We hire out robots by the month to foundries, machine shops and packing lines. The next one we need is a floor-mounted six-axis industrial robot arm for heavy handling. Our customers change often, and so do their programmers. Arms get driven into the ends of their travel, hosed down, unbolted, carried off by fork truck and put to work elsewhere within days.

A drive that pushes at full torque against the end of travel on any of the three main axes must be held without harm to the structure. Our own fitters, with hand tools and a hoist, must be able to exchange a damaged forearm, renew the grease and find every axis's zero again. The control cabinet is separate and stands beside the arm. Customers' grippers need signals, network and air close behind the forearm.

The maker is a mid-sized machinery builder with machining, sheet-metal, welding, painting and assembly shops. It buys forgings, castings, mouldings, gears, rubber goods, heat treatment, drives and electronics from regional suppliers.

| Need | Target or limit |
|---|---|
| Volume | 300 a year |
| Payload at the tool face | 80 kg |
| Reach, base axis to wrist centre | 2100 mm |
| Mass without cabinet | 620 kg at most |
| Swing about the base | at least ±150° |
| Speed, three main axes / three wrist axes | at least 100 / 190°/s |
| Repeatability | ±0.1 mm |
| Tool face | ISO 9409-1-100-6-M8 |
| Floor fixing, on our pedestals | four M20 on a 356 mm square |
| Supply | 400 V three-phase, 8 kW mean over a cycle |
| Position kept without power | at least 9 months |
| Protection | forearm and wrist IP67, the rest IP54 |
| Services behind the forearm | 19 signal wires, one network line, two 8 mm air lines |

The designer's answer:

**Holding 80 kg at arm's length**

The worst static case is the arm stretched out level. I put the shoulder axis 180 mm in front of the swing axis and 580 mm up. The upper arm is 853 mm long, and the forearm runs 1060 mm along a line 130 mm above the elbow axis. The tool face is 175 mm beyond the wrist centre. The load then hangs 2.09 m from the shoulder, which is 80 × 9.81 × 2.09 = 1,640 N·m. With the links I estimate 3,660 N·m at the shoulder, 1,610 at the elbow and 150 at the wrist bend.

A balancer would take much of the shoulder's share. It would also add mass and one more thing to leak or wear on a hired machine. A 35 N·m motor through 161:1 gives 35 × 161 × 0.85 = 4,790 N·m and I rate the axis at 4,700, so the shoulder does without one.

The elbow is tighter. Its reducer is rated at 1,750 N·m, which leaves 140. This settles the material of the forearm. In iron, with the same walls, its castings would weigh some 35 kg more at about 0.7 m from the elbow, or 240 N·m. Neck and fork are therefore aluminium A356. So are the upper arm and the elbow housing, whose weight the shoulder carries. Base and turret don't load the shoulder, so they are ductile iron, which is stiffer and holds threads better. The wrist housing is iron too, being small and full of bored seats and threads.

The upper arm sits on one side of the turret. A forked arm round the turret would share the load between two bearings, but it could only come off by dismantling the shoulder. A single-sided arm comes away on a hoist once the harness is drawn out of it and its hub screws are undone. Eighteen M12 on a 226 mm circle and six M16 on 174 mm hold it. Tightened to 42 and 79 kN, with friction of 0.15, they carry 0.15 × (18 × 42 × 0.113 + 6 × 79 × 0.087) = 19 kN·m against the drive's peak of 11.3. Bare screw heads would crush the aluminium, so 5 mm steel rings lie under them.

**Sixteen leads past the joints**

Six power leads, six encoder leads, signals, network and two air tubes have to pass the joints. With the swing motor on its axis, they would have to wind round the outside of the base, where forks and feet catch them. I stand the motor beside the axis and drive a hollow reducer through a 28:100 gear pair. The harness rises through a sleeve of 72 mm bore, and a spiral in the base spreads the twist.

The gear pair comes before the 35:1 reducer, so its play is divided. The teeth have 0.2 mm of backlash at 125 mm radius, and 0.2 / 125 / 35 × 2,100 = 0.10 mm at full reach, or ±0.05. Placed after the reducer, the same play would be 35 times larger.

Shoulder and elbow have their motors on the axis, which leaves no way for cables through the middle. The harness passes both in a 50 mm conduit whose loops bow out from the arm, and it runs through the arm's hollow between them. Signals, network and air end in a plate on top of the elbow. The roll axis is hollow again, with a 28:72 gear pair.

Driving the wrist from behind the elbow would need coaxial shafts through the roll axis, and every roll would then turn the bend and the flange too. Both wrist motors therefore lie across the forearm, and 15 mm toothed belts run to the wrist, one on each side. At the bend axis's peak the belt pulls 960 / 81 / 0.0286 = 414 N. The second belt turns a bevel pair on the bend axis, so bending also turns the flange and the controller must correct for it.

**Speed**

At rated speed the motors turn between 2,900 and 3,000 rpm on the first four axes, with a limit of 3,000. The wrist motors stay below 4,000. For the swing I estimate 780 kg·m² at full stretch, of which the load is 80 × 2.27² = 412. Motor and gears, seen through their ratios, add roughly 250. The peak of 6,120 N·m would bring all that to 140°/s in 1,030 × 2.44 / 6,120 = 0.4 s. The 4.5 kW motor may not hold its peak up to full speed, so the run-up can take longer.

**When a hirer drives it into the end**

On the swing axis a lug on the turret meets a buffered pin 275 mm from the axis: 6,120 / 0.275 = 22 kN. At the shoulder, drive and weight together push (11,280 + 3,660) / 0.2 = 75 kN into a curved steel bar on the arm, whose buffers land on the ends of a track in the turret. At the elbow a similar bar takes (4,200 + 1,610) / 0.132 = 44 kN. Bars, block and lug are separate steel pieces on dowels, so they can be replaced after a crash.

At the floor, the worst position is with the arm over a corner of the foot. The shoulder's peak torque then adds 11,280 / 0.503 = 22 kN to one M20 bolt, whose proof load in class 8.8 is 147 kN. Two 12 mm dowel holes in the foot let the arm return to the same spot on a pedestal. Pads on both sides take bolted-on fork pockets.

**Castings, sheet and bar at 300 a year**

The upper arm is over a metre long and hollow. Welded from plate, it would need long seams, and stress relief before its hubs could be machined. At this volume, cored sand castings suit it and the other links. They ask for 1.5° of draft and 3 mm of stock on machined faces. I keep seats that must agree within one set-up: both hubs of the upper arm, and both bend-axis seats in the fork and in the wrist housing. Stop bars, block and lug are milled from bar, and the sleeves and the tool flange are turned. Panels, hub rings and motor plates are laser-cut, and flat gaskets are die-cut from nitrile sheet. The spur gears are hobbed and case-hardened. Motors, cycloidal reducers, bearings, seals, belts, pulleys and the bevel pair are bought.

**Building it and keeping it on hire**

The turret is built up with its two motors and reducers, then lowered on the base. The upper arm follows, then the elbow, neck and forearm, each built on a bench. The wrist leads end in four sockets in a bulkhead between neck and fork, so a damaged forearm unplugs and unbolts there. Its four collar screws need an angled driver.

Each reducer has a grease inlet at one end and an outlet at the other. Each axis has at least one pair of 6 mm notches, and one gauge key, with an edge stepped for each axis, is to find all six zeros. The key isn't in the model yet and has to be drawn before release.

The encoders draw 0.6 mA when unplugged. One 2.6 Ah cell lasts 2,600 / 0.6 = 4,300 h, or six months, which is too short. Two last about twelve, and either holds the counts while the other is changed from outside.

**Check against the brief**

- Payload: not shown yet. With the forearm a few degrees off level the elbow needs about 1,620 N·m of its 1,750. That margin of 7% rests on estimated weights, so forearm and wrist must be weighed before release. If the estimate holds, the 130 left allow the load's centre 130 / 785 = 0.17 m in front of the tool face, with nothing left in the continuous rating. The roll reducer's main bearing carries an estimated 1,100 N·m of tilt there, so the controller must limit acceleration; the bearing's permitted tilt has still to be had from its maker and compared.
- Reach: 180 + 853 + √(1060² + 130²) = 2,101 mm, met. With an upper arm of 850 mm it would fall 2 mm short.
- Mass: about 550 kg, an estimate to be weighed. Met on that figure, with 70 kg left for the fork pockets and the new stops.
- Swing: ±170°, met. The pin is touched at 173°. A longer buffer stroke may take up to 20° of this travel.
- Speed: 110°/s for the slowest main axis and 215 for the slowest wrist axis, met by motor speed and gearing. With full load at full stretch it is to be tested: lifting at 110°/s asks 3,660 × 1.92 / 0.85 = 8.3 kW of the shoulder's motor, which gives 5.5 kW continuously, so it can do that only in short bursts.
- Repeatability: to be tested. The swing's gear play alone takes half of it.
- Tool face and floor fixing: met, with six M8 on a 100 mm circle round a 63 mm centring bore, and four 22 mm holes on a 356 mm square.
- Supply: 400 V met; mean power to be tested. Lifting the full load at full speed takes 3,660 × 1.92 = 7.0 kW at the shoulder, so short peaks will pass 8 kW.
- Position memory: about 12 months by calculation, to be tested.
- Protection: to be tested. The shoulder cover is a vented guard over IP67 motors, not a sealed box.
- Services: met, with a 19-pole socket, a network socket and two couplings for 8 mm air tube on top of the elbow.
- Fitters' work: missed for the zeros until the gauge key is drawn. The rest is laid out for hand tools and a hoist, to be tried on the first arm.
- Fork truck: missed. The foot has pads with M12 threads, but the pockets are still to be designed. They must come with every arm and stand far enough apart that it can't tip off the forks; the folded pose for carrying it has to be worked out with them.
- End stops: missed at the elbow by calculation, and all three still to be tested by a static push. At shoulder and elbow the push passes beside the dowels and twists the bar. With 16 mm dowels 45 mm apart, one at the shoulder would bear about 75 kN, which is 75,000 / (16 × 24) = 195 MPa on the arm's aluminium, above its yield point of about 165. I use 20 mm dowels 97 mm apart, sunk 28 mm: one bears about 56 kN, or 56,000 / (20 × 28) = 100 MPa. At the elbow, 10 mm dowels 64 mm apart would press with about 180 MPa; 16 mm ones 96 mm apart, sunk 18 mm, bear 25.5 kN, or 25,500 / (16 × 18) = 89 MPa. The dog that lands there is cast in aluminium, though, and 44 kN on a buffer of 18 mm is 173 MPa, again above yield. Dog and buffer need a broader face, to be worked out with the new stops. Such a push also crushes the buffers, as 75 kN on 28 mm is 120 MPa. A blow at full speed is beyond all three stops, and an arm that breaks through one can hit someone. Each stop must catch the fully loaded arm at full speed, with pin, dowels and buffer stroke to be worked out from the arm's energy and the drive's push together; the stroke will cost some travel but must leave the swing its ±150°. The model below still lacks the new stops, the fork pockets and the gauge key, and all three must be in it before it is released. Pin and buffers are replaced after a crash.
- Volume: the processes suit 300 a year.

design.py (build123d, millimetres) builds the pieces and their assembly, and ends with product, the parts list, where each made piece names the folder of its shop programs. Its other words: bodies: what moves as one, the first standing still; joins: how the copies of a body hold; joints: a tree, each at 0 in the pose drawn; couples: gears, screws, belts and cables; cables: drawn only; order: each copy with the way it comes from, and how far; show: about six seconds of the product at work; stands: false if it is held, hung or bolted down; mounted: what a wall, door or bench holds; yearly: how many are made in a year; spec: the ratings, loads, sizes and flows of such a product; drives: what moves each axis; tools: tool points with their payload. Part 1 of 5:

FILE: design.py
"""Six-axis industrial robot arm, 80 kg payload, 2100 mm reach."""

import math
from bisect import bisect
from functools import cache
from itertools import accumulate
from typing import NamedTuple

from build123d import *


# ---------------------------------------------------------------- axes and pose
SHOULDER_X, SHOULDER_Z = 180, 580
ARM_LENGTH = 853
ELBOW_RISE, FOREARM_LENGTH = 130, 1060
WRIST_LENGTH = 175
LEAN, PITCH, BEND = 43, 18, 44

# Each link is drawn in a frame of its own, with x along it and y across the robot.
ARM = Pos(SHOULDER_X, 0, SHOULDER_Z) * Rot(0, -90 - LEAN, 0)
ELBOW = Pos((ARM * Pos(ARM_LENGTH, 0, 0)).position) * Rot(0, -PITCH, 0)
FOREARM = ELBOW * Pos(0, 0, ELBOW_RISE)
WRIST = FOREARM * Pos(FOREARM_LENGTH, 0, 0) * Rot(0, BEND, 0)

STOCK = 3  # machining stock on castings
DRAFT = math.tan(math.radians(1.5))
GASKET_SHEET, GASKET = 1.5, 1.2  # as cut, as squeezed
SLIP = 0.01  # a side, off a small spigot
DOWEL_PLAY = 0.05  # an oversize reamer, for a block that slides over two round dowels
TIGHT = 0.02  # off the seat of a pressed outer ring
LOOSE = 0.02  # on the seat of an outer ring that floats
FLOAT = 0.5  # behind the outer ring of a bearing that only steadies
RUN = 0.05  # a side, between the parts of a bought unit
PLATE = 3  # panels and brackets
EDGE_BREAK = 0.4  # on cut edges that a hand meets; where a machined face meets a cast skin it is cut, but not drawn
NOTCH, NOTCH_DEPTH = 6, 3  # zero marks: one gauge key enters the notches of both links at the zero of their axis

# ---------------------------------------------------------------- base
FOOT_HALF, FOOT_CORNER, FOOT_THICK = 232, 67, 28
FLOOR_BOLT, FLOOR_BOLT_HOLE, FLOOR_BOLT_SEAT = 178, 22, 40  # four M20 on a square of 356
FOOT_RELIEF = (118, 12, 5)  # under each side of the foot: half length, width, height
BASE_TOP, BASE_TOP_R, BASE_FOOT_R = 228, 188, 212
FLOOR_PLATE_R, FLOOR_RECESS = 214, 8  # closes the base from below
FLOOR_RECESS_D = 2 * FLOOR_PLATE_R + 1
DECK_TOP, DECK_UNDER = 176, 150  # the deck that carries reducer 1
SNOUT_X, SNOUT_HALF, SNOUT_TOP = -243, 108, 190
SIDE_PAD_HALF, SIDE_PAD_TOP = 105, 85
BOX_REAR, BOX_HALF, BOX_LOW, BOX_HIGH, BOX_WALL, BOX_FLOOR, LID = -392, 110, 29, 187, 6, 10, 5
BOX_MID = (BOX_LOW + BOX_HIGH) / 2
TRUNK_Z = 94  # where the harness leaves the box
STOP_BLOCK_X, STOP_BLOCK_HALF, STOP_BLOCK_TOP, STOP_PIN_X = (-310, -202), 52, 240, -275
STOP_BLOCK_SEAT_X = -222  # its row of screws and dowels
DRAIN_R, DRAIN_D, DRAIN_Z, DRAIN_O_RING = 125, 6, 163, (10, 2)  # old grease leaves reducer 1 through its carrier and the deck
WEEP_D, WEEP_Y, WEEP_Z, WEEP_LENGTH = 8, 195, DECK_TOP + 3, 35  # water leaves the open well round reducer 1

# ---------------------------------------------------------------- turret
TURRET_UNDER, TURRET_R, TURRET_RIM_TOP = 278, 212, 307
GEAR_BOSS_R, GEAR_BOSS_TOP, GEAR_ROOM_TOP = 150, 345, 327
TURRET_FACE, TURRET_RIM = -108, 60
TURRET_CHEEK = TURRET_FACE + 1.5  # the cast side, from which the panel's face stands out
BACK_ARC = (215, 345)  # centre of the turret's rounded back
SWING_MOTOR_AZIMUTH, SWING_MOTOR_Z = 94, 365
SHOULDER_SEAT, SHOULDER_MOTOR_Y = -70, 25
SWING_RANGE, SHOULDER_RANGE, OVERRUN = 170, (-85, 135), 2  # the shoulder counts from upright, and lands on its buffers so far past its range
SHOULDER_STOP_R, SHOULDER_STOP_TIPS, SHOULDER_BUFFER = 200, (-22, 40), (28, 30)  # tips: degrees in front of the arm; buffer: diameter, length
STOP_TRACK_R, STOP_TRACK_Y = (176, 228), -80
STOP_TRACK_ENDS = [end + tip + s * OVERRUN for end, tip, s in zip(SHOULDER_RANGE, SHOULDER_STOP_TIPS, (-1, 1))]
HOOD_END, HOOD_LOW, HOOD_WALL = 330, 315, 5
HOOD_POST_Y = 256
TURRET_GLAND = (-116, 404)
PANEL_OUTLINE = [(-164, 362, 10), (84, 362, 10), (97, 392, 8), (190, 660, -275), (-86, 583, 8), (*BACK_ARC, 388)]
PANEL_OPENING = [(*TURRET_GLAND, 26), (5, 390, 14), (-80, 505, 16), (-111, 438, -7)]
TURRET_HEEL = [(-167, 327, 11), (-120, 327, 11), (-120, 370, 11), (-163.5, 370, 11)]  # hollow between the back and the gear room
TURRET_ROOM = [(SHOULDER_X, SHOULDER_Z, 156), (*BACK_ARC, 390), (-161, 363, 15), (122, 363, 15)]
HOOD_RIM = [(SHOULDER_X, SHOULDER_Z, 181), (*BACK_ARC, 406), (-178, HOOD_LOW + 14, 14), (122, HOOD_LOW + 14, 14)]
HOOD_FAR = [(178, 570, 114), (140, 370, 312), (-159, HOOD_LOW + 21, 14), (82, HOOD_LOW + 21, 14)]
LUG_Z, LUG_R, LUG_TIP, BRACKET_Z = 246, 203, 286, 306
ZERO_AZIMUTHS, ZERO_R, ZERO_SIZE = (-33, 33), 201, (20, 80, 12)
CONDUIT_D, CONDUIT_BORE, GLAND_HOLE = 50, 42, 48.4

# ---------------------------------------------------------------- upper arm
SHOULDER_HUB_R, ELBOW_HUB_R = 168, 130
SHOULDER_HUB_Y, ELBOW_HUB_Y = -112, -152
HUB_SEAT, HUB_FLOOR = -160, -190
ARM_PARTING = -216
ARM_OUTER = [(-180, -238), (0, -256), (120, -292), (250, -331), (470, -346), (700, -330), (790, -290), (870, -257), (990, -238)]
ARM_INNER = [(-180, -58), (120, -58), (165, -72), (250, -150), (350, -205), (540, -214), (610, -190), (680, -108), (740, -98), (990, -98)]
ARM_BELLY = (62, 58)  # the inner side is rounded: across, deep
ARM_BEVEL = [(-180, 20), (0, 20), (250, 28), (680, 28), (850, 12), (990, 11)]
ARM_ROOM = [(160, 110, -140, -290), (250, 99, -172, -317), (340, 96, -215, -328), (430, 95, -224, -333), (540, 93, -228, -332), (640, 91, -194, -325), (728, 93, -178, -304)]
ARM_PADS, ARM_PAD_SIZE = (265, 470, 675), (30, 130, 6)
HUB_CAP_D, HUB_CAP_RIM, HUB_CAP_HEIGHT = 142, 4, 34
HUB_RING, HUB_RING_R = 5, (125, 101)  # steel rings spread the load of the hubs' screws over the aluminium
ARM_DISHES = [[(0, 0, 127), (198, -46, 30), (198, 46, 30)], [(ARM_LENGTH, 0, 107), (737, 42, 28), (737, -42, 28)]]
CLAMP_X, CLAMP_SEAT = (212, 726), -232
ELBOW_BAR_X, ELBOW_BUFFER_X = ARM_LENGTH - 160, ARM_LENGTH - 132

# ---------------------------------------------------------------- elbow
# Rows across x: z low, z high, y on the arm's side, y on the cover's side, fullness of each side.
ELBOW_ROWS = [(-141, 2, 110, -52, 90, 3, 4), (-131, -48, 165, -88, 134, 3, 4.5), (-110, -94, 208, -106, 157, 3, 5), (-70, -131, 236, -115, 168, 3, 5),
              (0, -152, 244, -117, 171, 3, 5), (70, -136, 246, -117, 171, 3, 5), (120, -112, 246, -117, 169, 2.8, 5), (165, -62, 246, -117, 166, 2.6, 4.6),
              (205, -21, 246, -117, 182, 2.4, 4.2), (250, -2, 246, -117, 184, 2.2, 3.8), (285, 7, 247, -117, 169, 2.1, 3), (320, 11, 248, -118, 130, 2, 2.2), (351, 12, 248, -118, 118, 2, 2)]
ELBOW_WALL = 9
ELBOW_FACE, ELBOW_SEAT, ELBOW_MOTOR_Y = -150, -112, -30
ELBOW_SPLIT_Y, ELBOW_SPLIT_ANGLE, ELBOW_COVER_TIP = 76, 26, 186  # joint between housing and cover
CAP_AT, CAP_BASE_R, CAP_BASE_Y, CAP_R, CAP_Y = (-4, 14), 110, 184, 78, 248
ELBOW_DOG_ANGLE, ELBOW_DOG = 35, [(132, 0, 8), (176, -8, 6), (176, 8, 6)]  # corners: distance from axis 3, angle, radius
ELBOW_GLAND, ELBOW_GLAND_Y = (210, 146), -122
USER_PAD_AT, USER_PAD_SIZE = (18, -28, 249), (132, 56)
ROLL_MOTOR_X, ROLL_BULKHEAD_X, ROLL_FACE = 236, 262, 345
RING_R, RING_WIDTH, RING_RECESS_R = 118, 45, 110.5
ROLL_WASHER = (8.4, 16, 1.6)  # ISO 7089 M8, on the aluminium of the orange ring and of the neck's flange

# ---------------------------------------------------------------- forearm and wrist
NECK_START, NECK_END, NECK_FLANGE, NECK_COLLAR = 392, 605, 16, 20
NECK_FLANGE_R, NECK_R, NECK_COLLAR_R, NECK_BORE = 108, (66, 73), 78, 80
NECK_LENGTH = NECK_END - NECK_START
NECK_RECESS, NECK_SPIGOT, NECK_SPIGOT_R, NECK_CORE_R = 5, 4, 46, 41
FLUTE_WIDTH, FLUTE_FLOOR, FLUTE_START, FLUTE_CORNER = 38, 49.5, 56, 6.5
COLLAR_WASHER = (13, 24, 2.5)  # ISO 7089 M12
FORK_REAR, FORK_R, FORK_SIDE, FORK_GAP, FORK_ROOT = 710, 88, 112, 73, 928
MOTOR_LEDGE, MOTOR_PLATE = 100, 6
SLOT_WASHER = (6.4, 12, 1.6)  # ISO 7089 M6, over each slot of a motor plate
COVER_TOP, COVER_FLAT, COVER_WALL, COVER_SEAT = 156, 44, 4, 125
FORK_OUTLINE = [(FORK_REAR, 0, FORK_R), (FOREARM_LENGTH, 0, FORK_R)]
COVER_SCREW_R, COVER_SCREW_PITCH = 75, 160
COVER_SPOTS = [(COVER_SCREW_R, 0), (FORK_REAR - FOREARM_LENGTH - COVER_SCREW_R, 0), *((COVER_SCREW_R - k * COVER_SCREW_PITCH, v * COVER_SCREW_R) for k in (1, 2) for v in (-1, 1))]
WRIST_R, WRIST_HALF, WRIST_BARREL_R, WRIST_FACE = 72, 70, 62, 108
FLANGE_D, FLANGE_CIRCLE, FLANGE_CENTRE, FLANGE_PIN = 125, 100, 63, 8  # ISO 9409-1-100-6-M8
FLANGE_SCREW_SUNK = 9

# ---------------------------------------------------------------- helpers
X, Y, Z = Vector(1, 0, 0), Vector(0, 1, 0), Vector(0, 0, 1)


def facing(way, x=0.0, y=0.0, z=0.0):
    """The plane through a point that looks along way."""
    return Plane((x, y, z), Y if abs(way.X) > 0.99 else X - way * way.X, way)


def side(y):
    """A plane across the robot; its coordinates are x and z."""
    return Plane.XZ.offset(-y)


def polar(r, angle):
    return r * math.cos(math.radians(angle)), r * math.sin(math.radians(angle))


def spigot(r):
    """The radius of what slides into a bore; the play grows with the size."""
    return r - (0.04 if r > 150 else 0.025 if r > 60 else SLIP)


def ring(d, count, start=0.0):
    return [polar(d / 2, start + k * 360 / count) for k in range(count)]


def flipped(spots):
    return [(u, -v) for u, v in spots]


def corners(a, b, u=0.0, v=0.0):
    return [(u + i * a, v + j * b) for i, j in ((1, 1), (-1, 1), (-1, -1), (1, -1))]


def hull(circles, grow=0.0, on=Plane.XY):
    """A taut outline round circles (u, v, r), anticlockwise; a negative radius hollows it."""
    circles = [(u, v, r + grow) for u, v, r in circles]
    if len(circles) == 1:
        return Wire.make_circle(circles[0][2], Plane(on.location * Pos(*circles[0][:2])))
    leave = [math.degrees(math.atan2(b[1] - a[1], b[0] - a[0]) - math.acos((a[2] - b[2]) / math.dist(a[:2], b[:2]))) for a, b in zip(circles, circles[1:] + circles[:1])]
    spot = lambda c, angle: on.from_local_coords(Vector(*c[:2]) + Vector(*polar(c[2], angle)))
    edges = []
    for k, c in enumerate(circles):
        sweep = (leave[k] - leave[k - 1]) % 360 - (360 if c[2] < 0 else 0)
        edges.append(Edge.make_three_point_arc(*(spot(c, leave[k - 1] + f * sweep) for f in (0, 0.5, 1))))
        edges.append(Edge.make_line(spot(c, leave[k]), spot(circles[(k + 1) % len(circles)], leave[k])))
    return Wire(edges)


def oblong(a, b, r, u=0.0, v=0.0):
    """The circles of a rectangle with round corners, a and b to each side."""
    return [(*p, r) for p in corners(a - r, b - r, u, v)]


def prism(circles, on, *levels):
    """A hull lofted straight through levels (height, growth) over a plane."""
    return Solid.make_loft([hull(circles, grow, on.offset(h)) for h, grow in levels], ruled=True)


def softened(solid, way, radius):
    """Rounds the rim of the face that lies furthest along way."""
    return solid.fillet(radius, solid.faces().sort_by(Axis((0, 0, 0), way))[-1].edges())


def broken(profile):
    """The corners of a half section (r, z); a third number chamfers that corner."""
    out = []
    for before, p, after in zip(profile[-1:] + profile[:-1], profile, profile[1:] + profile[:1]):
        toward = lambda q: tuple(a + (b - a) * p[2] / math.dist(p[:2], q[:2]) for a, b in zip(p[:2], q[:2]))
        out += [toward(before), toward(after)] if len(p) > 2 else [tuple(p)]
    return out


def half_section(profile):
    return Face(Wire.make_polygon([(r, 0, z) for r, z in broken(profile)]))


def turned(profile, on=Plane.XY, angle=360):
    return Solid.revolve(half_section(profile), angle, Axis.Z).moved(on.location)


def barrel(on, *steps):
    """A solid of revolution through steps (r, height)."""
    return turned([(0, steps[0][1]), *steps, (0, steps[-1][1])], on)


def slab(xs, ys, zs):
    return Solid.make_box(*(abs(b - a) for a, b in (xs, ys, zs)), Plane((min(xs), min(ys), min(zs))))


def beyond(on):
    """All that lies on the side to which a plane looks."""
    return slab((-1500, 1500), (-1500, 1500), (0, 1500)).moved(on.location)


def gable(way, at, pull):
    """Cutters that draft an end face to both sides of the parting."""
    return [beyond(Plane(way * at, pull.cross(way), way + pull * s * DRAFT)) for s in (-1, 1)]


def eased(rows, x):
    """The row at x, on curves that pass through the given rows and never overshoot them."""
    steps = [b[0] - a[0] for a, b in zip(rows, rows[1:])]
    rates = [[(v - u) / h for u, v in zip(a, b)] for a, b, h in zip(rows, rows[1:], steps)]
    slopes = [rates[0], *([2 * p * q / (p + q) if p * q > 0 else 0 for p, q in zip(a, b)] for a, b in zip(rates, rates[1:])), rates[-1]]
    k = min(max(bisect([r[0] for r in rows], x) - 1, 0), len(steps) - 1)
    t, h = (x - rows[k][0]) / steps[k], steps[k]
    return [(1 + 2 * t) * (1 - t) ** 2 * a + t * (1 - t) ** 2 * h * p + t * t * (3 - 2 * t) * b + t * t * (t - 1) * h * q for a, b, p, q in zip(rows[k], rows[k + 1], slopes[k], slopes[k + 1])]


# ---------------------------------------------------------------- holes, pockets and screws
PITCHES = {3: 0.5, 4: 0.7, 5: 0.8, 6: 1, 8: 1.25, 10: 1.5, 12: 1.75, 16: 2}
TAP_DRILLS = {3: 2.5, 4: 3.3, 5: 4.2, 6: 5, 8: 6.8, 10: 8.5, 12: 10.2, 16: 14}
CLEARANCES = {3: 3.4, 4: 4.5, 5: 5.5, 6: 6.6, 8: 9, 10: 11, 12: 13.5, 16: 17.5}
COUNTERBORES = {3: 6.5, 4: 8, 5: 10, 6: 11, 8: 15, 10: 18, 12: 20, 16: 26}
HEADS = {3: (5.5, 2.5), 4: (7, 3), 5: (8.5, 4), 6: (10, 5), 8: (13, 6), 10: (16, 8), 12: (18, 10), 16: (24, 14)}  # ISO 4762: head, key
HEXAGON_HEADS = {12: (18, 7.5)}  # ISO 4017: across flats, height
DRILL_POINT, JIG_POINT = (math.tan(math.radians(90 - angle / 2)) for angle in (140, 118))


class Hole(NamedTuple):
    """Round cuts into a face. kind: drill, flat (counterbore), ream, jig ream (to the drill's point), tap, bore or line (fine-bored in line with another); over: how far the cut starts above the face."""
    kind: str
    on: Plane
    spots: list
    d: float
    depth: float
    over: float = 0.0
    lead: float = 0.0
    through: bool = False
    fine: float = 0.0

    @property
    def pitch(self):
        return self.fine or PITCHES[self.d]

    @property
    def drilled(self):
        """Size and depth of the hole under a tap or reamer."""
        if self.kind == "tap":
            return self.d - self.fine if self.fine else TAP_DRILLS[self.d], self.depth + (0 if self.through else 2 * self.pitch)
        return self.d - 0.2 * ("ream" in self.kind), self.depth + 1.5 * (self.kind == "ream" and not self.through)

    def solids(self):
        r, (core, deep) = self.d / 2, self.drilled
        steps = [(r + self.lead, self.over + 0.5), *([(r + self.lead, 0), (r, -self.lead)] if self.lead else []), (r, -self.depth)]
        if deep > self.depth:
            steps += [(core / 2, -self.depth), (core / 2, -deep)]
        point = 0 if self.kind in ("flat", "bore", "line") else core / 2 * (JIG_POINT if self.kind == "jig ream" else DRILL_POINT)
        one = turned([(0, steps[0][1]), *steps, (0, -deep - point)])
        return [one.moved(self.on.location * Pos(*p)) for p in self.spots]


class Pocket(NamedTuple):
    """A flat floor on a plane, cleared to a height inside a hull. With no walls, the cutter runs out over the edges."""
    on: Plane
    circles: list
    height: float
    walls: bool = False
    cutter: float = 20

    def solids(self):
        return [Solid.extrude(Face(hull(self.circles, on=self.on)), self.on.z_dir * self.height)]


def machine(cuts):
    for cut in cuts:
        add(cut.solids(), mode=Mode.SUBTRACT)


def bore(on, d, depth, over=STOCK, lead=0.0):
    return Hole("bore", on, [(0, 0)], d, depth, over, lead)


class Screws(NamedTuple):
    """Screws whose heads bear on a plane; grip is what they pass before their thread bites."""
    on: Plane
    spots: list
    m: int
    length: int
    grip: float
    head: str = "ISO4762"

    @property
    def name(self):
        return f"{self.head} M{self.m}x{self.length}"

    @property
    def points(self):
        return [self.on.from_local_coords(p) for p in self.spots]

    def places(self, frame=Pos()):
        return [frame * self.on.location * Pos(*p) for p in self.spots]

    def within(self, place):
        """The same screws, seen from a piece that stands at place."""
        return self._replace(on=Plane(place.inverse() * self.on.location))

    def clear(self, back=False):
        on = self.on.offset(-self.grip).reverse() if back else self.on
        spots = [tuple(on.to_local_coords(p))[:2] for p in self.points]
        return Hole("drill", on, spots, CLEARANCES[self.m], self.grip + 1, through=True)

    def sunk(self, over, d=None):
        return Hole("flat", self.on, self.spots, d or COUNTERBORES[self.m], 0, over)

    def tapped(self, through=0):
        return Hole("tap", self.on.offset(-self.grip), self.spots, self.m, through or self.length - self.grip + 2 * PITCHES[self.m], through=bool(through))


class Dowels(NamedTuple):
    """Pins in a joint face. They are pressed so deep into the piece behind the plane, and the piece before it slides over them."""
    on: Plane
    spots: list
    d: int
    length: int
    sunk: float

    @property
    def name(self):
        return f"ISO2338 {self.d}x{self.length}"

    def within(self, place):
        return self._replace(on=Plane(place.inverse() * self.on.location))

    def seats(self):
        return Hole("ream", self.on, self.spots, self.d, self.sunk)

    def sockets(self, play=0):
        return Hole("ream", self.on.reverse(), flipped(self.spots), self.d + play, self.length - self.sunk + 1)

    def through(self, thickness):
        """Reamed right through the piece before the plane, from its far face."""
        return Hole("ream", self.on.offset(thickness), self.spots, self.d, thickness + 1, through=True)


def zero_notch(on, r, angle, deep=8):
    """A notch in the edge of a face whose radius is r."""
    return Pocket(on.offset(-deep), [(*polar(r - NOTCH_DEPTH + NOTCH / 2 + out, angle), NOTCH / 2) for out in (0, 8)], deep + 4, True, NOTCH - 1)


def threads(*holes):
    """The tapped holes of a bought piece."""
    return [{"male": False, "d": h.d, "pitch": h.pitch, "from": list(h.on.from_local_coords(p)), "to": list(h.on.from_local_coords((*p, -h.depth)))} for h in holes if h.kind == "tap" for p in h.spots]


class Groove(NamedTuple):
    """The seat of an O-ring that seals in a bore of radius r; the cord is squeezed by about a fifth."""
    r: float
    z: float
    cord: float
    play: float = 0.0

    @property
    def bore_d(self):
        return round(4 * self.r - 3.2 * self.cord) / 2

    @property
    def land(self):
        return self.r - self.play if self.play else spigot(self.r)

    @property
    def profile(self):
        low, high = self.z - 0.68 * self.cord, self.z + 0.68 * self.cord
        return [(self.land, low), (self.bore_d / 2, low), (self.bore_d / 2, high), (self.land, high)]

    @property
    def name(self):
        return f"ORING {self.bore_d:g}x{self.cord:g}"

    @property
    def o_ring(self):
        return Pos(0, 0, self.z) * make_o_ring(self.bore_d, self.cord)


class Gears(NamedTuple):
    module: float
    pinion: int
    wheel: int

    @property
    def centres(self):
        return self.module * (self.pinion + self.wheel) / 2


SWING_GEARS, ROLL_GEARS = Gears(2.5, 28, 100), Gears(2, 28, 72)
SWING_MOTOR_AT = polar(SWING_GEARS.centres, SWING_MOTOR_AZIMUTH)
BACKLASH = 0.1
WHEEL_1_CIRCLE, WHEEL_4_CIRCLE = 150, 108  # a driver reaches each centre gear's screws past the bearing, which is pressed on first


class Servo(NamedTuple):
    """A servo motor with its flange on z = 0 and its shaft along +z; each pair is diameter and length."""
    name: str
    square: float
    pilot: float
    circle: float
    m: int
    flange: float
    body: float
    rotor: tuple
    brake: tuple
    encoder: tuple
    shaft: tuple
    key: tuple  # width, height, length, depth in the shaft, start
    end_screw: int
    kilos: float

    def screws(self, place, length):
        return Screws(Plane(place).offset(-self.flange).reverse(), ring(self.circle, 4, 45), self.m, length, self.flange)

    @property
    def waist(self):
        """From the axis to the flats that make room for the screws."""
        return min(self.circle - HEADS[self.m][0] - 2, self.square) / 2

    @property
    def sockets(self):
        """Mouth and radius of the power and the encoder socket; both look along -x."""
        r = round(self.square / 15 + 1.5)
        return [(Vector(-r - 14, d / 2 + r / 2, -z), r) for d, z in ((self.brake[0], self.body + self.brake[1] / 2), (self.encoder[0], self.body + self.brake[1] + self.encoder[1] / 2))]


MOTOR_1 = Servo("AC servo motor 4.5 kW, 28 N m, 3000 rpm at most, 400 V, with 24 V brake 44 N m and 23-bit absolute encoder, IP67", 180, 114.3, 200, 12, 16, 155, (108, 96), (150, 42), (96, 32), (35, 55), (10, 8, 40, 5, 10), 12, 22)
MOTOR_2 = Servo("AC servo motor 5.5 kW, 35 N m, 3000 rpm at most, 400 V, with 24 V brake 50 N m and 23-bit absolute encoder, IP67", 180, 114.3, 200, 12, 16, 190, (108, 130), (150, 48), (96, 32), (35, 55), (10, 8, 40, 5, 10), 12, 26)
MOTOR_3 = Servo("AC servo motor 3.5 kW, 16.7 N m, 3000 rpm at most, 400 V, with 24 V brake 24 N m and 23-bit absolute encoder, IP67", 130, 110, 145, 8, 12, 188, (76, 138), (112, 45), (84, 32), (22, 55), (6, 6, 20, 3.5, 22), 8, 14)
MOTOR_4 = Servo("AC servo motor 1.5 kW, 7.2 N m, 3000 rpm at most, 400 V, with 24 V brake 10 N m and 23-bit absolute encoder, IP67", 110, 95, 130, 8, 10, 130, (62, 88), (88, 38), (70, 28), (19, 45), (6, 6, 20, 3.5, 17), 6, 6.8)
MOTOR_56 = Servo("AC servo motor 1 kW, 4.8 N m, 4000 rpm at most, 400 V, with 24 V brake 6 N m and 23-bit absolute encoder, IP67", 80, 70, 90, 6, 10, 120, (48, 92), (70, 32), (60, 24), (19, 38), (6, 6, 20, 3.5, 14), 6, 3.8)
COLLAR = 6  # a motor shaft's shoulder stands so far out of the flange
RATIOS = {1: 35, 2: 161, 3: 145, 4: 32, 5: 81, 6: 57}

BELT_PITCH, BELT_WIDTH, BELT_BACK, BELT_Y, BELT_LENGTHS = 5, 15, 1.7, 122, (575, 800)  # HTD 5M
MOTOR_PULLEY, DRIVEN_PULLEY, PULLEY_Y, PULLEY_FLANGE = 27, 36, (114, 118, 120, 139), 4
GROOVE_DEPTH, GROOVE_R, GROOVE_TIP_R, GROOVE_HALF = 2.2, 1.65, 0.48, 2.15  # ISO 13050 H5M; half: to the centre of a tip's radius
MITRE_MODULE, MITRE_TEETH, MITRE_BACK, MITRE_FRONT, MITRE_BORE = 2, 25, 40, 19, 16
END_GAP, MITRE_GAP = 1, 0.5  # a hub stands so far proud of its shaft, so that the end screw clamps it
PINION_1_WASHER, PINION_4_WASHER, MITRE_WASHER = (13, 44, 8), (6.4, 25, 5), (5.3, 20, 4)  # each spans the bore of its gear, and stays flat under its screw


def pulley_r(teeth):
    """Over the tips; the cord lies 0.57 further out."""
    return teeth * BELT_PITCH / math.tau - 0.57


def belt_centres(length):
    straight = length - (MOTOR_PULLEY + DRIVEN_PULLEY) * BELT_PITCH / 2
    return straight / 2 - (pulley_r(DRIVEN_PULLEY) - pulley_r(MOTOR_PULLEY)) ** 2 / straight


MOTOR_5_X, MOTOR_6_X = (FOREARM_LENGTH - belt_centres(length) for length in BELT_LENGTHS)

# Where each unit sits in its link. A reducer's z = 0 is the seat of its case, and +z its input side, but for reducer 5 its output side.
AT_REDUCER_1 = Pos(0, 0, TURRET_UNDER)
AT_WHEEL_1 = AT_REDUCER_1 * Rot(0, 0, SWING_MOTOR_AZIMUTH + 180 / SWING_GEARS.wheel)
AT_MOTOR_1 = facing(-Z, *SWING_MOTOR_AT, SWING_MOTOR_Z).location
AT_ROTOR_1 = Plane(AT_MOTOR_1.position, polar(-1, SWING_MOTOR_AZIMUTH), -Z).location
AT_REDUCER_2 = facing(Y, SHOULDER_X, SHOULDER_SEAT, SHOULDER_Z).location
AT_OUTPUT_2 = facing(Y, 0, SHOULDER_SEAT).location
AT_MOTOR_2 = facing(-Y, SHOULDER_X, SHOULDER_MOTOR_Y, SHOULDER_Z).location
AT_REDUCER_3 = facing(Y, 0, ELBOW_SEAT).location
AT_OUTPUT_3 = facing(Y, ARM_LENGTH, ELBOW_SEAT).location
AT_MOTOR_3 = facing(-Y, 0, ELBOW_MOTOR_Y).location * Rot(0, 0, -90)
AT_REDUCER_4 = facing(-X, ROLL_FACE, 0, ELBOW_RISE).location
AT_OUTPUT_4 = facing(-X, ROLL_FACE).location
AT_WHEEL_4 = AT_REDUCER_4 * Rot(0, 0, 180 / ROLL_GEARS.wheel)
AT_MOTOR_4 = facing(X, ROLL_MOTOR_X, ROLL_GEARS.centres, ELBOW_RISE).location * Rot(0, 0, 90)
AT_ROTOR_4 = AT_MOTOR_4 * Rot(0, 0, 90)
AT_NECK = facing(X, NECK_START).location * Rot(0, 0, 45)
AT_MOTOR_5 = facing(-Y, MOTOR_5_X, -MOTOR_LEDGE).location
AT_MOTOR_6 = facing(Y, MOTOR_6_X, MOTOR_LEDGE).location
AT_REDUCER_5 = facing(Y, FOREARM_LENGTH, 14 - FORK_SIDE).location
AT_OUTPUT_5 = facing(Y, 0, 14 - FORK_SIDE).location
AT_REDUCER_6 = Plane((WRIST_FACE, 0, 0), -Y, -X).location
AT_MITRE_6 = Plane((0, 0, 0), -Y, X).location
AT_FLANGE = Plane((WRIST_LENGTH, 0, 0), Z, X).location
AT_FLOOR_PLATE = facing(-Z, z=FLOOR_RECESS - GASKET).location
AT_LID = facing(-X, BOX_REAR - GASKET, 0, BOX_MID).location
AT_PANEL = side(TURRET_FACE - GASKET).location
AT_ZEROS = [Rot(0, 0, azimuth) * Pos(ZERO_R, 0, TURRET_UNDER - ZERO_SIZE[2]) for azimuth in ZERO_AZIMUTHS]
AT_USER_PLATE = Pos(USER_PAD_AT) * Pos(0, 0, GASKET)
AT_TURRET_GLAND = AT_PANEL * Pos(*TURRET_GLAND, PLATE) * Rot(0, 0, -8)
AT_ELBOW_GLAND = side(ELBOW_GLAND_Y).location * Pos(*ELBOW_GLAND) * Rot(0, 0, 190)
AT_ARM_CLAMPS = [facing(-Y, x, CLAMP_SEAT).location for x in CLAMP_X]
AT_DRESS_CLAMP = Pos(-206, -135, BRACKET_Z + 8)
AT_COVERS = [facing(Y * s, FOREARM_LENGTH, s * (FORK_SIDE + GASKET)).location for s in (-1, 1)]
ELBOW_SPLIT = facing(Vector(*polar(1, 90 + ELBOW_SPLIT_ANGLE)), 0, ELBOW_SPLIT_Y)
CAP = facing(Y, CAP_AT[0], 0, CAP_AT[1])
GLAND_BEND, GLAND_ANGLE, GLAND_FLANGE, CLAMP_HEIGHT = 50, 45, 7, 38
BEND_SEAT, BEND_O_RING = 6, (62, 2)  # depth of reducer 5's spigot in the wrist, and the ring under it

# The harness is held on both sides of axes 1 and 4, so that no plug takes their twist; between the holds it lies in a spiral
TRUNK_BUSH, WRIST_BUSH, BUSH_COLLAR = (68, 76, 12), (28, 36, 5), 10  # bore, seat, length in the seat
WRIST_LEADS = {"power 5": (8, (7, -7)), "encoder 5": (6, (-7, -7)), "power 6": (8, (7, 7)), "encoder 6": (6, (-7, 7))}  # diameter, place in the roll sleeve
COIL_X, BULKHEAD_X, BULKHEAD_SOCKETS = 402, NECK_END + NECK_SPIGOT, [(-2 * u, -2 * v) for _, (u, v) in WRIST_LEADS.values()]
AT_BULKHEAD = facing(X, BULKHEAD_X).location
ELBOW_BUSH = (38, 48.8, 8)  # bore, outside, length
AT_BOX_BUSH = facing(-X, SNOUT_X - GASKET - BOX_FLOOR - 2, 0, TRUNK_Z).location
AT_SWING_RETAINER = Pos(0, 0, SWING_MOTOR_Z + MOTOR_1.flange) * Rot(0, 0, 90)
AT_ROLL_RETAINER = facing(-X, ROLL_MOTOR_X - MOTOR_4.flange, 0, ELBOW_RISE).location

# The connector plate and the plate on the elbow, in their own coordinates
HEAVY_PITCHES = (130, 83)  # between the screws of sizes 24 B and 10 B
HEAVY_SOCKETS, ROUND_SOCKETS, CELL_HOLDERS = [(20, 36), (43, -36)], corners(15, 14.5, -57, -34.5), [(-83, 16), (-83, 47)]
USER_SOCKETS = [(x, 0) for x in (-39, -13, 13, 39)]
BOARD_AT, BOARD_SIZE, BOARD_HOLES, STANDOFF = (25, 0), (90, 30), corners(40, 10), 12
BOARD_THICK, BOARD_CORNER, BOARD_HOLE, BOARD_INLETS, BOARD_OUTLET = 1.6, 2, 3.2, [(-30, -7), (-30, 7)], (20, 6)
EARTH_STUD, CELL_HOLDER_LENGTH = (-54, 2), 56
LID_CORNERS, LID_SIDES = corners(98, 67), [*corners(33, 72), (103, 0), (-103, 0)]


def groups(d, count, step):
    """Three groups of screws, between the cranks of a cycloidal reducer."""
    return [polar(d / 2, middle + (k - (count - 1) / 2) * step) for middle in (60, 180, 300) for k in range(count)]


def gland_screws(place, length=16, packing=0.0):
    return Screws(Plane(place).offset(GLAND_FLANGE), ring(68, 4, 90)[:3], 4, length, GLAND_FLANGE + packing)


def clamp_screws(place):
    return Screws(Plane(place).offset(12), [(0, -37), (0, 37)], 5, 20, 12)


def end_screw(place, z, m, length, grip):
    return Screws(Plane(place).offset(z), [(0, 0)], m, length, grip)


def hub_screw(place, hub_end, m, length, disc, gap=END_GAP):
    """A screw that draws a disc onto the end of a hub."""
    return end_screw(place, hub_end + disc, m, length, gap + disc)


def shared_with(retainer, screws):
    """A motor's two far screws, and the two near ones, which also hold a retainer."""
    spots = sorted(screws.spots, key=lambda p: (screws.on.from_local_coords(p) - retainer.position).length)
    return screws._replace(spots=spots[2:]), screws._replace(on=screws.on.offset(PLATE), spots=spots[:2], grip=screws.grip + PLATE)


# Base and turret
CARRIER_SCREWS = Screws(facing(-Z, z=DECK_UNDER), ring(210, 12, 15), 16, 50, DECK_TOP - DECK_UNDER)
SLEEVE_1_SCREWS = Screws(facing(-Z, z=DECK_UNDER - 5), ring(112, 4, 45), 6, 16, 5)
EARTH_SCREW = Screws(facing(-Z, *polar(78, 195), DECK_UNDER - 1), [(0, 0)], 6, 10, 1)
FLOOR_PLATE_SCREWS = Screws(Plane(AT_FLOOR_PLATE).offset(PLATE), ring(2 * FLOOR_PLATE_R - 15, 8, 22.5), 5, 12, PLATE + GASKET, "ISO7380")
BOX_SCREWS = Screws(facing(-X, SNOUT_X - GASKET - BOX_FLOOR, 0, BOX_MID), corners(87, 40), 8, 25, BOX_FLOOR + GASKET)
LID_SCREWS = Screws(Plane(AT_LID).offset(LID), LID_CORNERS + LID_SIDES, 5, 20, LID + GASKET)
SOCKET_SCREWS = Screws(Plane(AT_LID).offset(LID + 5), [p for at, pitch in zip(HEAVY_SOCKETS, HEAVY_PITCHES) for p in corners(pitch / 2, 16, *at)], 4, 16, 5 + LID)
BOARD_SCREWS = Screws(Plane(AT_LID).offset(LID - STANDOFF - BOARD_THICK).reverse(), flipped([(BOARD_AT[0] + u, BOARD_AT[1] + v) for u, v in BOARD_HOLES]), 3, 6, BOARD_THICK)
STOP_BLOCK_SCREWS = Screws(facing(Z, STOP_BLOCK_SEAT_X, 0, STOP_BLOCK_TOP - 13), [(0, -14), (0, 14)], 12, 55, STOP_BLOCK_TOP - 13 - SNOUT_TOP)
CASE_1_SCREWS = Screws(facing(-Z, z=TURRET_UNDER - 32), flipped(ring(348, 16, SWING_MOTOR_AZIMUTH + 11.25)[1:-1]), 12, 50, 32)
WHEEL_1_SCREWS = Screws(Plane(AT_WHEEL_1).offset(35), ring(WHEEL_1_CIRCLE, 8), 6, 30, 17)
LUG_SCREWS = Screws(facing(-Z, z=LUG_Z + 13), [polar(LUG_R, a) for a in (-7, 7)], 12, 35, TURRET_UNDER - LUG_Z - 13)
ZERO_SCREWS = [Screws(Plane(place).reverse(), [(0, -25), (0, 25)], 6, 25, ZERO_SIZE[2]) for place in AT_ZEROS]
BRACKET_SCREWS = Screws(facing(Z, z=BRACKET_Z + 8), [polar(197, 228), polar(197, 237)], 6, 20, 8)
DRESS_CLAMP_SCREWS = clamp_screws(AT_DRESS_CLAMP)
PANEL_SCREWS = Screws(Plane(AT_PANEL).offset(PLATE), [(-161, 363), (-40, 363), (84, 364), (-20, 466), (-88, 578), (-145, 461)], 5, 12, PLATE + GASKET, "ISO7380")
TURRET_GLAND_SCREWS = gland_screws(AT_TURRET_GLAND, 16, PLATE + GASKET)
MOTOR_1_SCREWS, MOTOR_2_SCREWS = MOTOR_1.screws(AT_MOTOR_1, 35), MOTOR_2.screws(AT_MOTOR_2, 35)
MOTOR_1_FAR, MOTOR_1_NEAR = shared_with(AT_SWING_RETAINER, MOTOR_1_SCREWS)
CASE_2_SCREWS = Screws(facing(-Y, SHOULDER_X, SHOULDER_SEAT - 25, SHOULDER_Z), ring(304, 16, 11.25), 12, 45, 25)
HOOD_SCREWS = Screws(facing(Y, 0, TURRET_RIM + 15), flipped([tuple(Vector(*centre) + Vector(*polar(r, a)))[:2] for centre, r, a in (((SHOULDER_X, SHOULDER_Z), 172, 62), ((SHOULDER_X, SHOULDER_Z), 172, -12), (BACK_ARC, 398, 132), (BACK_ARC, 398, 167))]), 6, 25, 15)
HOOD_POST_SCREWS = Screws(facing(Y, SWING_MOTOR_AT[0], HOOD_POST_Y + 10), [(-50, -345), (50, -345)], 6, 20, 10)
# Upper arm
OUTPUT_2_SCREWS = Screws(side(HUB_FLOOR - HUB_RING), groups(226, 6, 12.5), 12, 55, HUB_SEAT - HUB_FLOOR + HUB_RING)
OUTPUT_2_BOLTS = OUTPUT_2_SCREWS._replace(spots=groups(174, 2, 20), m=16)
OUTPUT_3_SCREWS = Screws(facing(-Y, ARM_LENGTH, HUB_FLOOR - HUB_RING), groups(180, 5, 13), 10, 50, OUTPUT_2_SCREWS.grip)
SHOULDER_BAR_SCREWS = Screws(facing(Y, 0, SHOULDER_HUB_Y + 15), [polar(SHOULDER_STOP_R, sum(SHOULDER_STOP_TIPS) / 2 + a) for a in (-7, 0, 7)], 12, 40, 15)
ELBOW_BAR_SCREWS = Screws(facing(Y, ELBOW_BAR_X, ELBOW_HUB_Y + 13), [(0, v) for v in (-27, -9, 9, 27)], 8, 30, 13)
ARM_CLAMP_SCREWS = [clamp_screws(place) for place in AT_ARM_CLAMPS]
# Elbow
CASE_3_SCREWS = Screws(side(ELBOW_SEAT - 22), ring(222, 16, 11.25), 10, 40, 22)
MOTOR_3_SCREWS, MOTOR_4_SCREWS = MOTOR_3.screws(AT_MOTOR_3, 25), MOTOR_4.screws(AT_MOTOR_4, 25)
MOTOR_4_FAR, MOTOR_4_NEAR = shared_with(AT_ROLL_RETAINER, MOTOR_4_SCREWS)
WHEEL_4_SCREWS = Screws(Plane(AT_WHEEL_4).offset(71), ring(WHEEL_4_CIRCLE, 8), 5, 25, 13)
CASE_4_SCREWS = Screws(facing(X, ROLL_FACE + 28 + ROLL_WASHER[2], 0, ELBOW_RISE), ring(204, 12, 15), 8, 45, 28 + ROLL_WASHER[2])
ELBOW_COVER_SCREWS = Screws(ELBOW_SPLIT.offset(15), [(-128, -170), (0, -232), (115, -214), (118, 90), (0, 140), (-134, 35)], 6, 25, 15)
ELBOW_GLAND_SCREWS = gland_screws(AT_ELBOW_GLAND)
USER_PLATE_SCREWS = Screws(Plane(AT_USER_PLATE).offset(PLATE), corners(60, 21), 4, 10, PLATE + GASKET)
# Forearm and wrist
OUTPUT_4_SCREWS = Screws(facing(X, NECK_START + NECK_FLANGE + ROLL_WASHER[2]), ring(170, 12), 8, 30, NECK_FLANGE + ROLL_WASHER[2])
SLEEVE_4_SCREWS = Screws(facing(X, NECK_START + NECK_RECESS + 4), ring(65, 4), 4, 10, 4)
NECK_SCREWS = Screws(facing(-X, NECK_END - NECK_COLLAR - COLLAR_WASHER[2]), ring(124, 4, 45), 12, 45, NECK_COLLAR + COLLAR_WASHER[2])
CASE_5_SCREWS = Screws(facing(-Y, FOREARM_LENGTH, 6 - FORK_SIDE), ring(148, 12, 15), 5, 20, 8)
OUTPUT_5_SCREWS = Screws(side(10 - FORK_SIDE), ring(84, 9), 8, 50, 38)
WRIST_MOTOR_SCREWS = [MOTOR_56.screws(place, 16) for place in (AT_MOTOR_5, AT_MOTOR_6)]
MOTOR_PLATE_SCREWS = [Screws(Plane(place).offset(MOTOR_PLATE + SLOT_WASHER[2]), corners(30, 57), 6, 20, MOTOR_PLATE + SLOT_WASHER[2]) for place in (AT_MOTOR_5, AT_MOTOR_6)]
COVER_SCREWS = [Screws(Plane(place).offset(COVER_SEAT - FORK_SIDE - GASKET), COVER_SPOTS, 5, 25, COVER_SEAT - FORK_SIDE) for place in AT_COVERS]
TRUNNION_SCREWS = Screws(facing(Y, 0, WRIST_HALF + 36), ring(67, 6), 6, 50, 36)
CASE_6_SCREWS = Screws(facing(X, WRIST_FACE + 12), ring(127, 12, 15), 5, 25, 12)
FLANGE_SCREWS = Screws(Plane(AT_FLANGE).offset(-FLANGE_SCREW_SUNK), ring(78, 12, 15), 6, 30, 18)
# Screws in the ends of shafts
PINION_1_SCREW = hub_screw(AT_ROTOR_1, MOTOR_1.shaft[1] + END_GAP, 12, 30, PINION_1_WASHER[2])._replace(head="ISO4017")  # its low head clears the floor of the pinion's pocket
INPUT_2_SCREW, INPUT_3_SCREW = end_screw(AT_MOTOR_2, 145, 12, 110, 90), end_screw(AT_MOTOR_3, 100, 8, 60, 45)
PINION_4_SCREW = hub_screw(AT_ROTOR_4, MOTOR_4.shaft[1] + END_GAP, 6, 16, PINION_4_WASHER[2])
MOTOR_PULLEY_SCREWS = [hub_screw(place, PULLEY_Y[3] - MOTOR_LEDGE, 6, 16, PULLEY_FLANGE) for place in (AT_MOTOR_5, AT_MOTOR_6)]
PULLEY_5_SCREW, PULLEY_6_SCREW = (hub_screw(on.location, PULLEY_Y[3], 6, 16, PULLEY_FLANGE) for on in (facing(-Y, FOREARM_LENGTH), facing(Y)))
MITRE_SCREWS = [hub_screw(facing(-way).location, -MITRE_FRONT, 5, 12, MITRE_WASHER[2], MITRE_GAP) for way in (Y, X)]
# Grease plugs, M10 x 1: fresh grease enters each reducer at one end and drives the old out at the other
PLUG_PITCH = 1


def plugs(on, *spots):
    return Screws(on, list(spots) or [(0, 0)], 10, 8, 0)


SWING_INLET, SWING_OUTLET = plugs(facing(-Y, 0, 2 - GEAR_BOSS_R, GEAR_ROOM_TOP - 6)), plugs(facing(Y, 0, 194, DRAIN_Z))
SHOULDER_INLET, ELBOW_INLET = plugs(facing(Y, SHOULDER_X, SHOULDER_MOTOR_Y, SHOULDER_Z), (0, -122)), plugs(facing(Y, 0, ELBOW_MOTOR_Y), (0, -82))
HUB_PORT_R, HUB_PORT_ANGLES = 45, (45, 225)
HUB_OUTLETS = plugs(side(HUB_SEAT - GASKET - HUB_CAP_HEIGHT), *((x + u, v) for x, angle in zip((0, ARM_LENGTH), HUB_PORT_ANGLES) for u, v in [polar(HUB_PORT_R, angle)]))
ROLL_INLET, ROLL_OUTLET = plugs(facing(-X, ROLL_MOTOR_X, 46, ELBOW_RISE), (0, -66)), plugs(facing(X, NECK_START), polar(82, 255))
BEND_INLET, FLANGE_OUTLET = plugs(facing(-Y, FOREARM_LENGTH, -FORK_SIDE), (0, 72)), plugs(Plane(AT_FLANGE).offset(-27))
WRIST_PLUGS = plugs(facing(-X, 7.5 - WRIST_R), (-20, 0), (20, 0))  # outlet of reducer 5, inlet of reducer 6

# Diamond pins clock each reducer to its two links, which its spigots centre; round dowels take the blows on the stops
CARRIER_DOWEL = Dowels(facing(Z, z=DECK_TOP), [(105, 0)], 12, 24, 12)
CASE_1_DOWEL = Dowels(facing(-Z, z=TURRET_UNDER), flipped([polar(174, SWING_MOTOR_AZIMUTH + 180)]), 10, 24, 12)
CASE_2_DOWEL = Dowels(facing(-Y, SHOULDER_X, SHOULDER_SEAT, SHOULDER_Z), [(152, 0)], 10, 24, 12)
OUTPUT_2_DOWEL = Dowels(facing(Y, 0, HUB_SEAT), [polar(113, 104)], 12, 24, 12)
OUTPUT_3_DOWEL = Dowels(facing(Y, ARM_LENGTH, HUB_SEAT), [polar(90, 104)], 10, 24, 12)
CASE_3_DOWEL = Dowels(side(ELBOW_SEAT), [(111, 0)], 8, 20, 10)
CASE_4_DOWEL = Dowels(facing(X, ROLL_FACE, 0, ELBOW_RISE), [(0, -102)], 8, 40, 12)  # clocks the orange ring too
OUTPUT_4_DOWEL = Dowels(facing(-X, NECK_START), [polar(82, 15)], 8, 20, 10)
NECK_DOWELS = Dowels(facing(-X, NECK_END), ring(124, 2), 10, 24, 12)
CASE_5_DOWEL = Dowels(facing(-Y, FOREARM_LENGTH, 14 - FORK_SIDE), [(-74, 0)], 6, 16, 8)
OUTPUT_5_DOWEL = Dowels(side(BEND_SEAT - WRIST_HALF), [polar(42, 20)], 6, 16, 8)
CASE_6_DOWEL = Dowels(facing(X, WRIST_FACE), [(0, -63.5)], 6, 16, 8)
FLANGE_DOWEL = Dowels(Plane(AT_FLANGE).offset(-27).reverse(), [(39, 0)], 6, 16, 8)
STOP_BLOCK_DOWELS = Dowels(facing(Z, STOP_BLOCK_SEAT_X, 0, SNOUT_TOP), [(0, -38), (0, 38)], 16, 45, 23)
LUG_DOWELS = Dowels(facing(-Z, z=TURRET_UNDER), [polar(LUG_R, a) for a in (-15, 15)], 12, 35, 16)
ZERO_DOWELS = [Dowels(Plane(place).offset(ZERO_SIZE[2]).reverse(), [(0, -13), (0, 13)], 6, 16, 8) for place in AT_ZEROS]
SHOULDER_BAR_DOWELS = Dowels(facing(Y, 0, SHOULDER_HUB_Y), [polar(SHOULDER_STOP_R, sum(SHOULDER_STOP_TIPS) / 2 + a) for a in (-14, 14)], 20, 45, 28)  # outside the screws, against the twist of a push
ELBOW_BAR_DOWELS = Dowels(facing(Y, ELBOW_BAR_X, ELBOW_HUB_Y), [(0, -48), (0, 48)], 16, 35, 18)


def buffer_seat(k, r, back=0):
    """The point behind the shoulder's rear (0) or front (1) buffer. Each buffer's face is radial, and lands flat on the end of the track."""
    return tuple(Vector(*polar(r, SHOULDER_STOP_TIPS[k])) + Vector(*polar(SHOULDER_BUFFER[1] + back, SHOULDER_STOP_TIPS[k] + (90, -90)[k])))[:2]


BAR_ENDS = [[(*buffer_seat(k, SHOULDER_STOP_R + out, 3), 3) for out in (-17, 17)] for k in (0, 1)]
SHOULDER_BAR_OUTLINE = [*BAR_ENDS[0], (0, 0, SHOULDER_STOP_R + 22), *BAR_ENDS[1][::-1], (0, 0, 18 - SHOULDER_STOP_R)]
SHOULDER_PAD = [(u, v, 4) for u, v, _ in (*BAR_ENDS[0], (*polar(SHOULDER_STOP_R + 27, sum(SHOULDER_STOP_TIPS) / 2), 0), *BAR_ENDS[1][::-1])]  # carries the bar


# ---------------------------------------------------------------- castings, as they leave the sand
FORK_WINDOW = oblong(108, 47, 14, 796)

@cache
def base_skin():
    foot = [(*p, 6) for k in range(4) for s in (-1, 1) for p in [tuple(Vector(FOOT_HALF - 6, s * (FOOT_HALF - FOOT_CORNER - 2)).rotate(Axis.Z, 90 * k))[:2]]]
    with BuildPart() as part:
        add(softened(prism(foot, Plane.XY, (-STOCK, 0.5), (FOOT_THICK, -1)), Z, 4))
        with BuildSketch(Plane.XZ):
            with BuildLine():
                flare = RadiusArc((BASE_FOOT_R + 14, FOOT_THICK), (BASE_FOOT_R, FOOT_THICK + 14), 15)
                Polyline(flare @ 1, (BASE_TOP_R, BASE_TOP + STOCK), (0, BASE_TOP + STOCK), (0, 10), (BASE_FOOT_R + 14, 10), flare @ 0)
            make_face()
        revolve(axis=Axis.Z)
        add(softened(prism(oblong(70, SNOUT_HALF, 5, SNOUT_X + 70 - 2.4), Plane.XY, (-STOCK, 3.4), (SNOUT_TOP - 4, 0)), Z, 4))
        add(prism(oblong(32, STOP_BLOCK_HALF + 4, 5, SNOUT_X + 32 - 1.8), Plane.XY, (SNOUT_TOP - 10, 0.5), (SNOUT_TOP + STOCK, 0)))
        for s in (-1, 1):  # pads for the lifting forks
            add(softened(prism(oblong(SIDE_PAD_HALF, 32, 8, 0, s * (FOOT_HALF - 42)), Plane.XY, (20, 1.5), (SIDE_PAD_TOP - 4, 0)), Z, 4))
            for x in (-SIDE_PAD_HALF + 24, SIDE_PAD_HALF - 24):
                add(softened(prism(oblong(20, 30, 6, x, s * (FOOT_HALF - 35.5)), Plane.XY, (20, 1.5), (SIDE_PAD_TOP, 0)), Z, 4))
        add(barrel(Plane.XY, (165, DECK_TOP + STOCK), (169, DECK_TOP + 7), (171, BASE_TOP + 9)), mode=Mode.SUBTRACT)
    return part.part


@cache
def base_room():
    """The bell, the cable tunnel and the hole in the deck."""
    under = DECK_UNDER - STOCK
    with BuildPart() as part:
        add(barrel(Plane.XY, (199, -STOCK - 1), (197, 40), (183, under - 14), (170, under), (45, under), (44, DECK_TOP + 8)))
        add(prism(oblong(76, 42, 18, 0, 92), facing(X, SNOUT_X), (-25, 0), (110, 0)))
    return part.part


BOX_SHAPE, BOX_MOUTH, BOX_LENGTH = oblong(BOX_HALF, (BOX_HIGH - BOX_LOW) / 2, 18), facing(X, BOX_REAR, 0, BOX_MID), SNOUT_X - GASKET - BOX_REAR


def box_skin():
    return prism(BOX_SHAPE, BOX_MOUTH, (-STOCK, 0), (BOX_LENGTH + STOCK, -3.2))


@cache
def box_room():
    with BuildPart() as part:
        add(softened(prism(BOX_SHAPE, BOX_MOUTH, (-STOCK - 1, -BOX_WALL), (BOX_LENGTH - BOX_FLOOR - 2, -BOX_WALL - 4)), X, 4))
        for spots, r in ((LID_CORNERS, 8), (LID_SIDES, 6)):
            add([barrel(facing(X, BOX_REAR, u, BOX_MID + v), (r, -9), (r + 3.5, BOX_LENGTH)) for u, v in spots], mode=Mode.SUBTRACT)
        add(barrel(Plane(AT_BOX_BUSH), (TRUNK_BUSH[1] / 2 - STOCK - 1, -27), (TRUNK_BUSH[1] / 2 - STOCK, 8)))
    return part.part


def turret_outline(hub, leg, back):
    """Hub, rounded back, foot and hollow front leg, seen from the side."""
    return [(SHOULDER_X, SHOULDER_Z, hub), (*BACK_ARC, back), (BACK_ARC[0] - back + 11, 270, 10), (leg, 270, 10), (leg + 216, 262, -203)]


@cache
def turret_skin():
    levels = [(TURRET_CHEEK, 171, 176, 400), (-75, 176, 196, 404), (-35, 182, 210, 408), (0, 184.5, 214, 410), (TURRET_RIM - 2, 183, 212, 408.4)]
    mx, my = SWING_MOTOR_AT
    with BuildPart() as part:
        add(Solid.make_loft([hull(turret_outline(*sizes), on=side(y)) for y, *sizes in levels], ruled=True))
        add(prism(PANEL_OUTLINE, side(0), (-TURRET_FACE - 6, 1), (-TURRET_FACE + STOCK, 0)))
        add(prism(HOOD_RIM, side(0), (-TURRET_RIM + 6, 1), (-TURRET_RIM - STOCK, 0.5)) - slab((-300, 400), (0, 100), (200, 356)))
        add(barrel(Plane.XY, (TURRET_R, 260), (TURRET_R, TURRET_RIM_TOP, 3), (GEAR_BOSS_R + 1, TURRET_RIM_TOP + 5), (GEAR_BOSS_R, GEAR_BOSS_TOP - 2, 4), (60, GEAR_BOSS_TOP + 4)))
        add(prism(oblong(96, 25, 8, mx, -(SWING_MOTOR_Z - 21)), facing(Y), (77, 3.6), (HOOD_POST_Y + STOCK, -1)))  # seat of motor 1
        add(prism(oblong(92, 28, 8, mx, -(GEAR_BOSS_TOP - 27)), facing(Y), (40, 4), (222, 0)))
        add(Solid.extrude(Face(Wire.make_polygon([(-400, y, TURRET_UNDER - STOCK + z) for y, z in ((-300, 2.6), (0, -2.8), (300, 2.6), (300, -90), (-300, -90))])), X * 800), mode=Mode.SUBTRACT)
        (r0, r1), (a0, a1) = STOP_TRACK_R, STOP_TRACK_ENDS
        track = Plane((SHOULDER_X, STOP_TRACK_Y, SHOULDER_Z), (math.sin(math.radians(a1)), 0, math.cos(math.radians(a1))), -Y)
        add(turned([(r0 + 1, 0, 2), (r1, 0, 2), (r1 + 1, 30), (r0, 30)], track, a1 - a0), mode=Mode.SUBTRACT)
    return part.part


@cache
def turret_rooms():
    """Harness room, gear room of axis 1 and reducer room of axis 2."""
    axis2 = facing(Y, SHOULDER_X, 0, SHOULDER_Z)
    mx, my = SWING_MOTOR_AT
    with BuildPart() as harness:
        add(softened(prism(TURRET_ROOM, side(0), (-TURRET_RIM - 17, 0), (-TURRET_FACE - 13, 0)), -Y, 6))
        add(prism([(166, 330, 13), (198, 330, 13), (230, 398, 13), (120, 398, 13), (124, 366, 13)], side(0), (-TURRET_RIM + 16, 0), (72, 0)))  # hollows the front leg
        add(softened(prism(TURRET_HEEL, side(0), (-TURRET_RIM + 16, 0), (-TURRET_FACE - 16, -2)), -Y, 6) - barrel(Plane.XY, (GEAR_BOSS_R + 2, 300), (GEAR_BOSS_R, 400)))
        add(barrel(axis2, (238, -130), (238, STOP_TRACK_Y + 4), (230, STOP_TRACK_Y + 11), (176, STOP_TRACK_Y + 11), (168, STOP_TRACK_Y + 19), (165, SHOULDER_MOTOR_Y + STOCK, 6)), mode=Mode.SUBTRACT)
        add(barrel(Plane.XY, (66, 330), (60, 362)), mode=Mode.SUBTRACT)
        add(prism(PANEL_OPENING, side(0), (70, 0), (-TURRET_FACE + 9, 0)))
    with BuildPart() as gears:
        add(barrel(Plane.XY, (157, 262), (157, TURRET_UNDER + 9), (139, TURRET_UNDER + 9), (138, GEAR_ROOM_TOP, 4), (39, GEAR_ROOM_TOP), (39, 366)))
        add(barrel(facing(Z, mx, my), (45, 291, 4), (46, 338), (54, 346), (54, SWING_MOTOR_Z + 12)))
    with BuildPart() as reducer:
        add(barrel(axis2, (160.5, TURRET_FACE - 9), (160.5, SHOULDER_SEAT - STOCK), (139, SHOULDER_SEAT - STOCK), (139, -44), (146, -37), (146, -8, 6), (54, -8), (54, SHOULDER_MOTOR_Y + 9)))
    return harness.part, gears.part, reducer.part


@cache
def hood_body(wall=0):
    """The shoulder cover's outside or, with a wall, its room."""
    start = TURRET_RIM + GASKET - STOCK - bool(wall)
    levels = [(HOOD_RIM, start, 0), (HOOD_FAR, HOOD_END - 9 - wall * 0.3, 2), (HOOD_FAR, HOOD_END - 3 - wall * 0.7, -1.5 + wall * 0.3), (HOOD_FAR, HOOD_END - wall, -8 + wall * 0.8)]
    with BuildPart() as part:
        add(Solid.make_loft([hull(shape, grow - wall * 1.05, side(y)) for shape, y, grow in levels], ruled=True))
        split(bisect_by=Plane((0, HOOD_END, 380), X, (0, -0.55, 0.83)).offset(wall))
        add(barrel(facing(Y, 168, 0, 612), (113 - wall, 120), (110 - wall, 262 - wall / 2), (62 - wall, 318 - wall)))  # room for the plugs of motor 2
        for p in [] if wall else HOOD_SCREWS.points:
            add(barrel(facing(Y, p.X, 0, p.Z), (7, p.Y), (11.5, HOOD_END + 2)), mode=Mode.SUBTRACT)
    return part.part


@cache
def hood_room():
    """Open below, round the seat of motor 1, so that air cools both motors and splashes drain"""
    mx, my = SWING_MOTOR_AT
    with BuildPart() as part:
        add(hood_body(HOOD_WALL))
        for p in HOOD_SCREWS.points:
            add(barrel(facing(Y, p.X, 0, p.Z), (11.5, 40), (16.5, HOOD_END)), mode=Mode.SUBTRACT)
        for p in HOOD_POST_SCREWS.points:
            add(barrel(facing(Y, p.X, 0, p.Z), (12, HOOD_POST_Y - 2), (13, 330)), mode=Mode.SUBTRACT)
        add(prism(oblong(104, 104, 10, mx, HOOD_POST_Y - 101), Plane.XY, (300, 0), (340, 0)))
        add(barrel(Plane.XY, (GEAR_BOSS_R + 6, 300), (GEAR_BOSS_R + 6, GEAR_BOSS_TOP + 7)) & slab((-300, 300), (TURRET_RIM - 9, 300), (0, 400)))
    return part.part
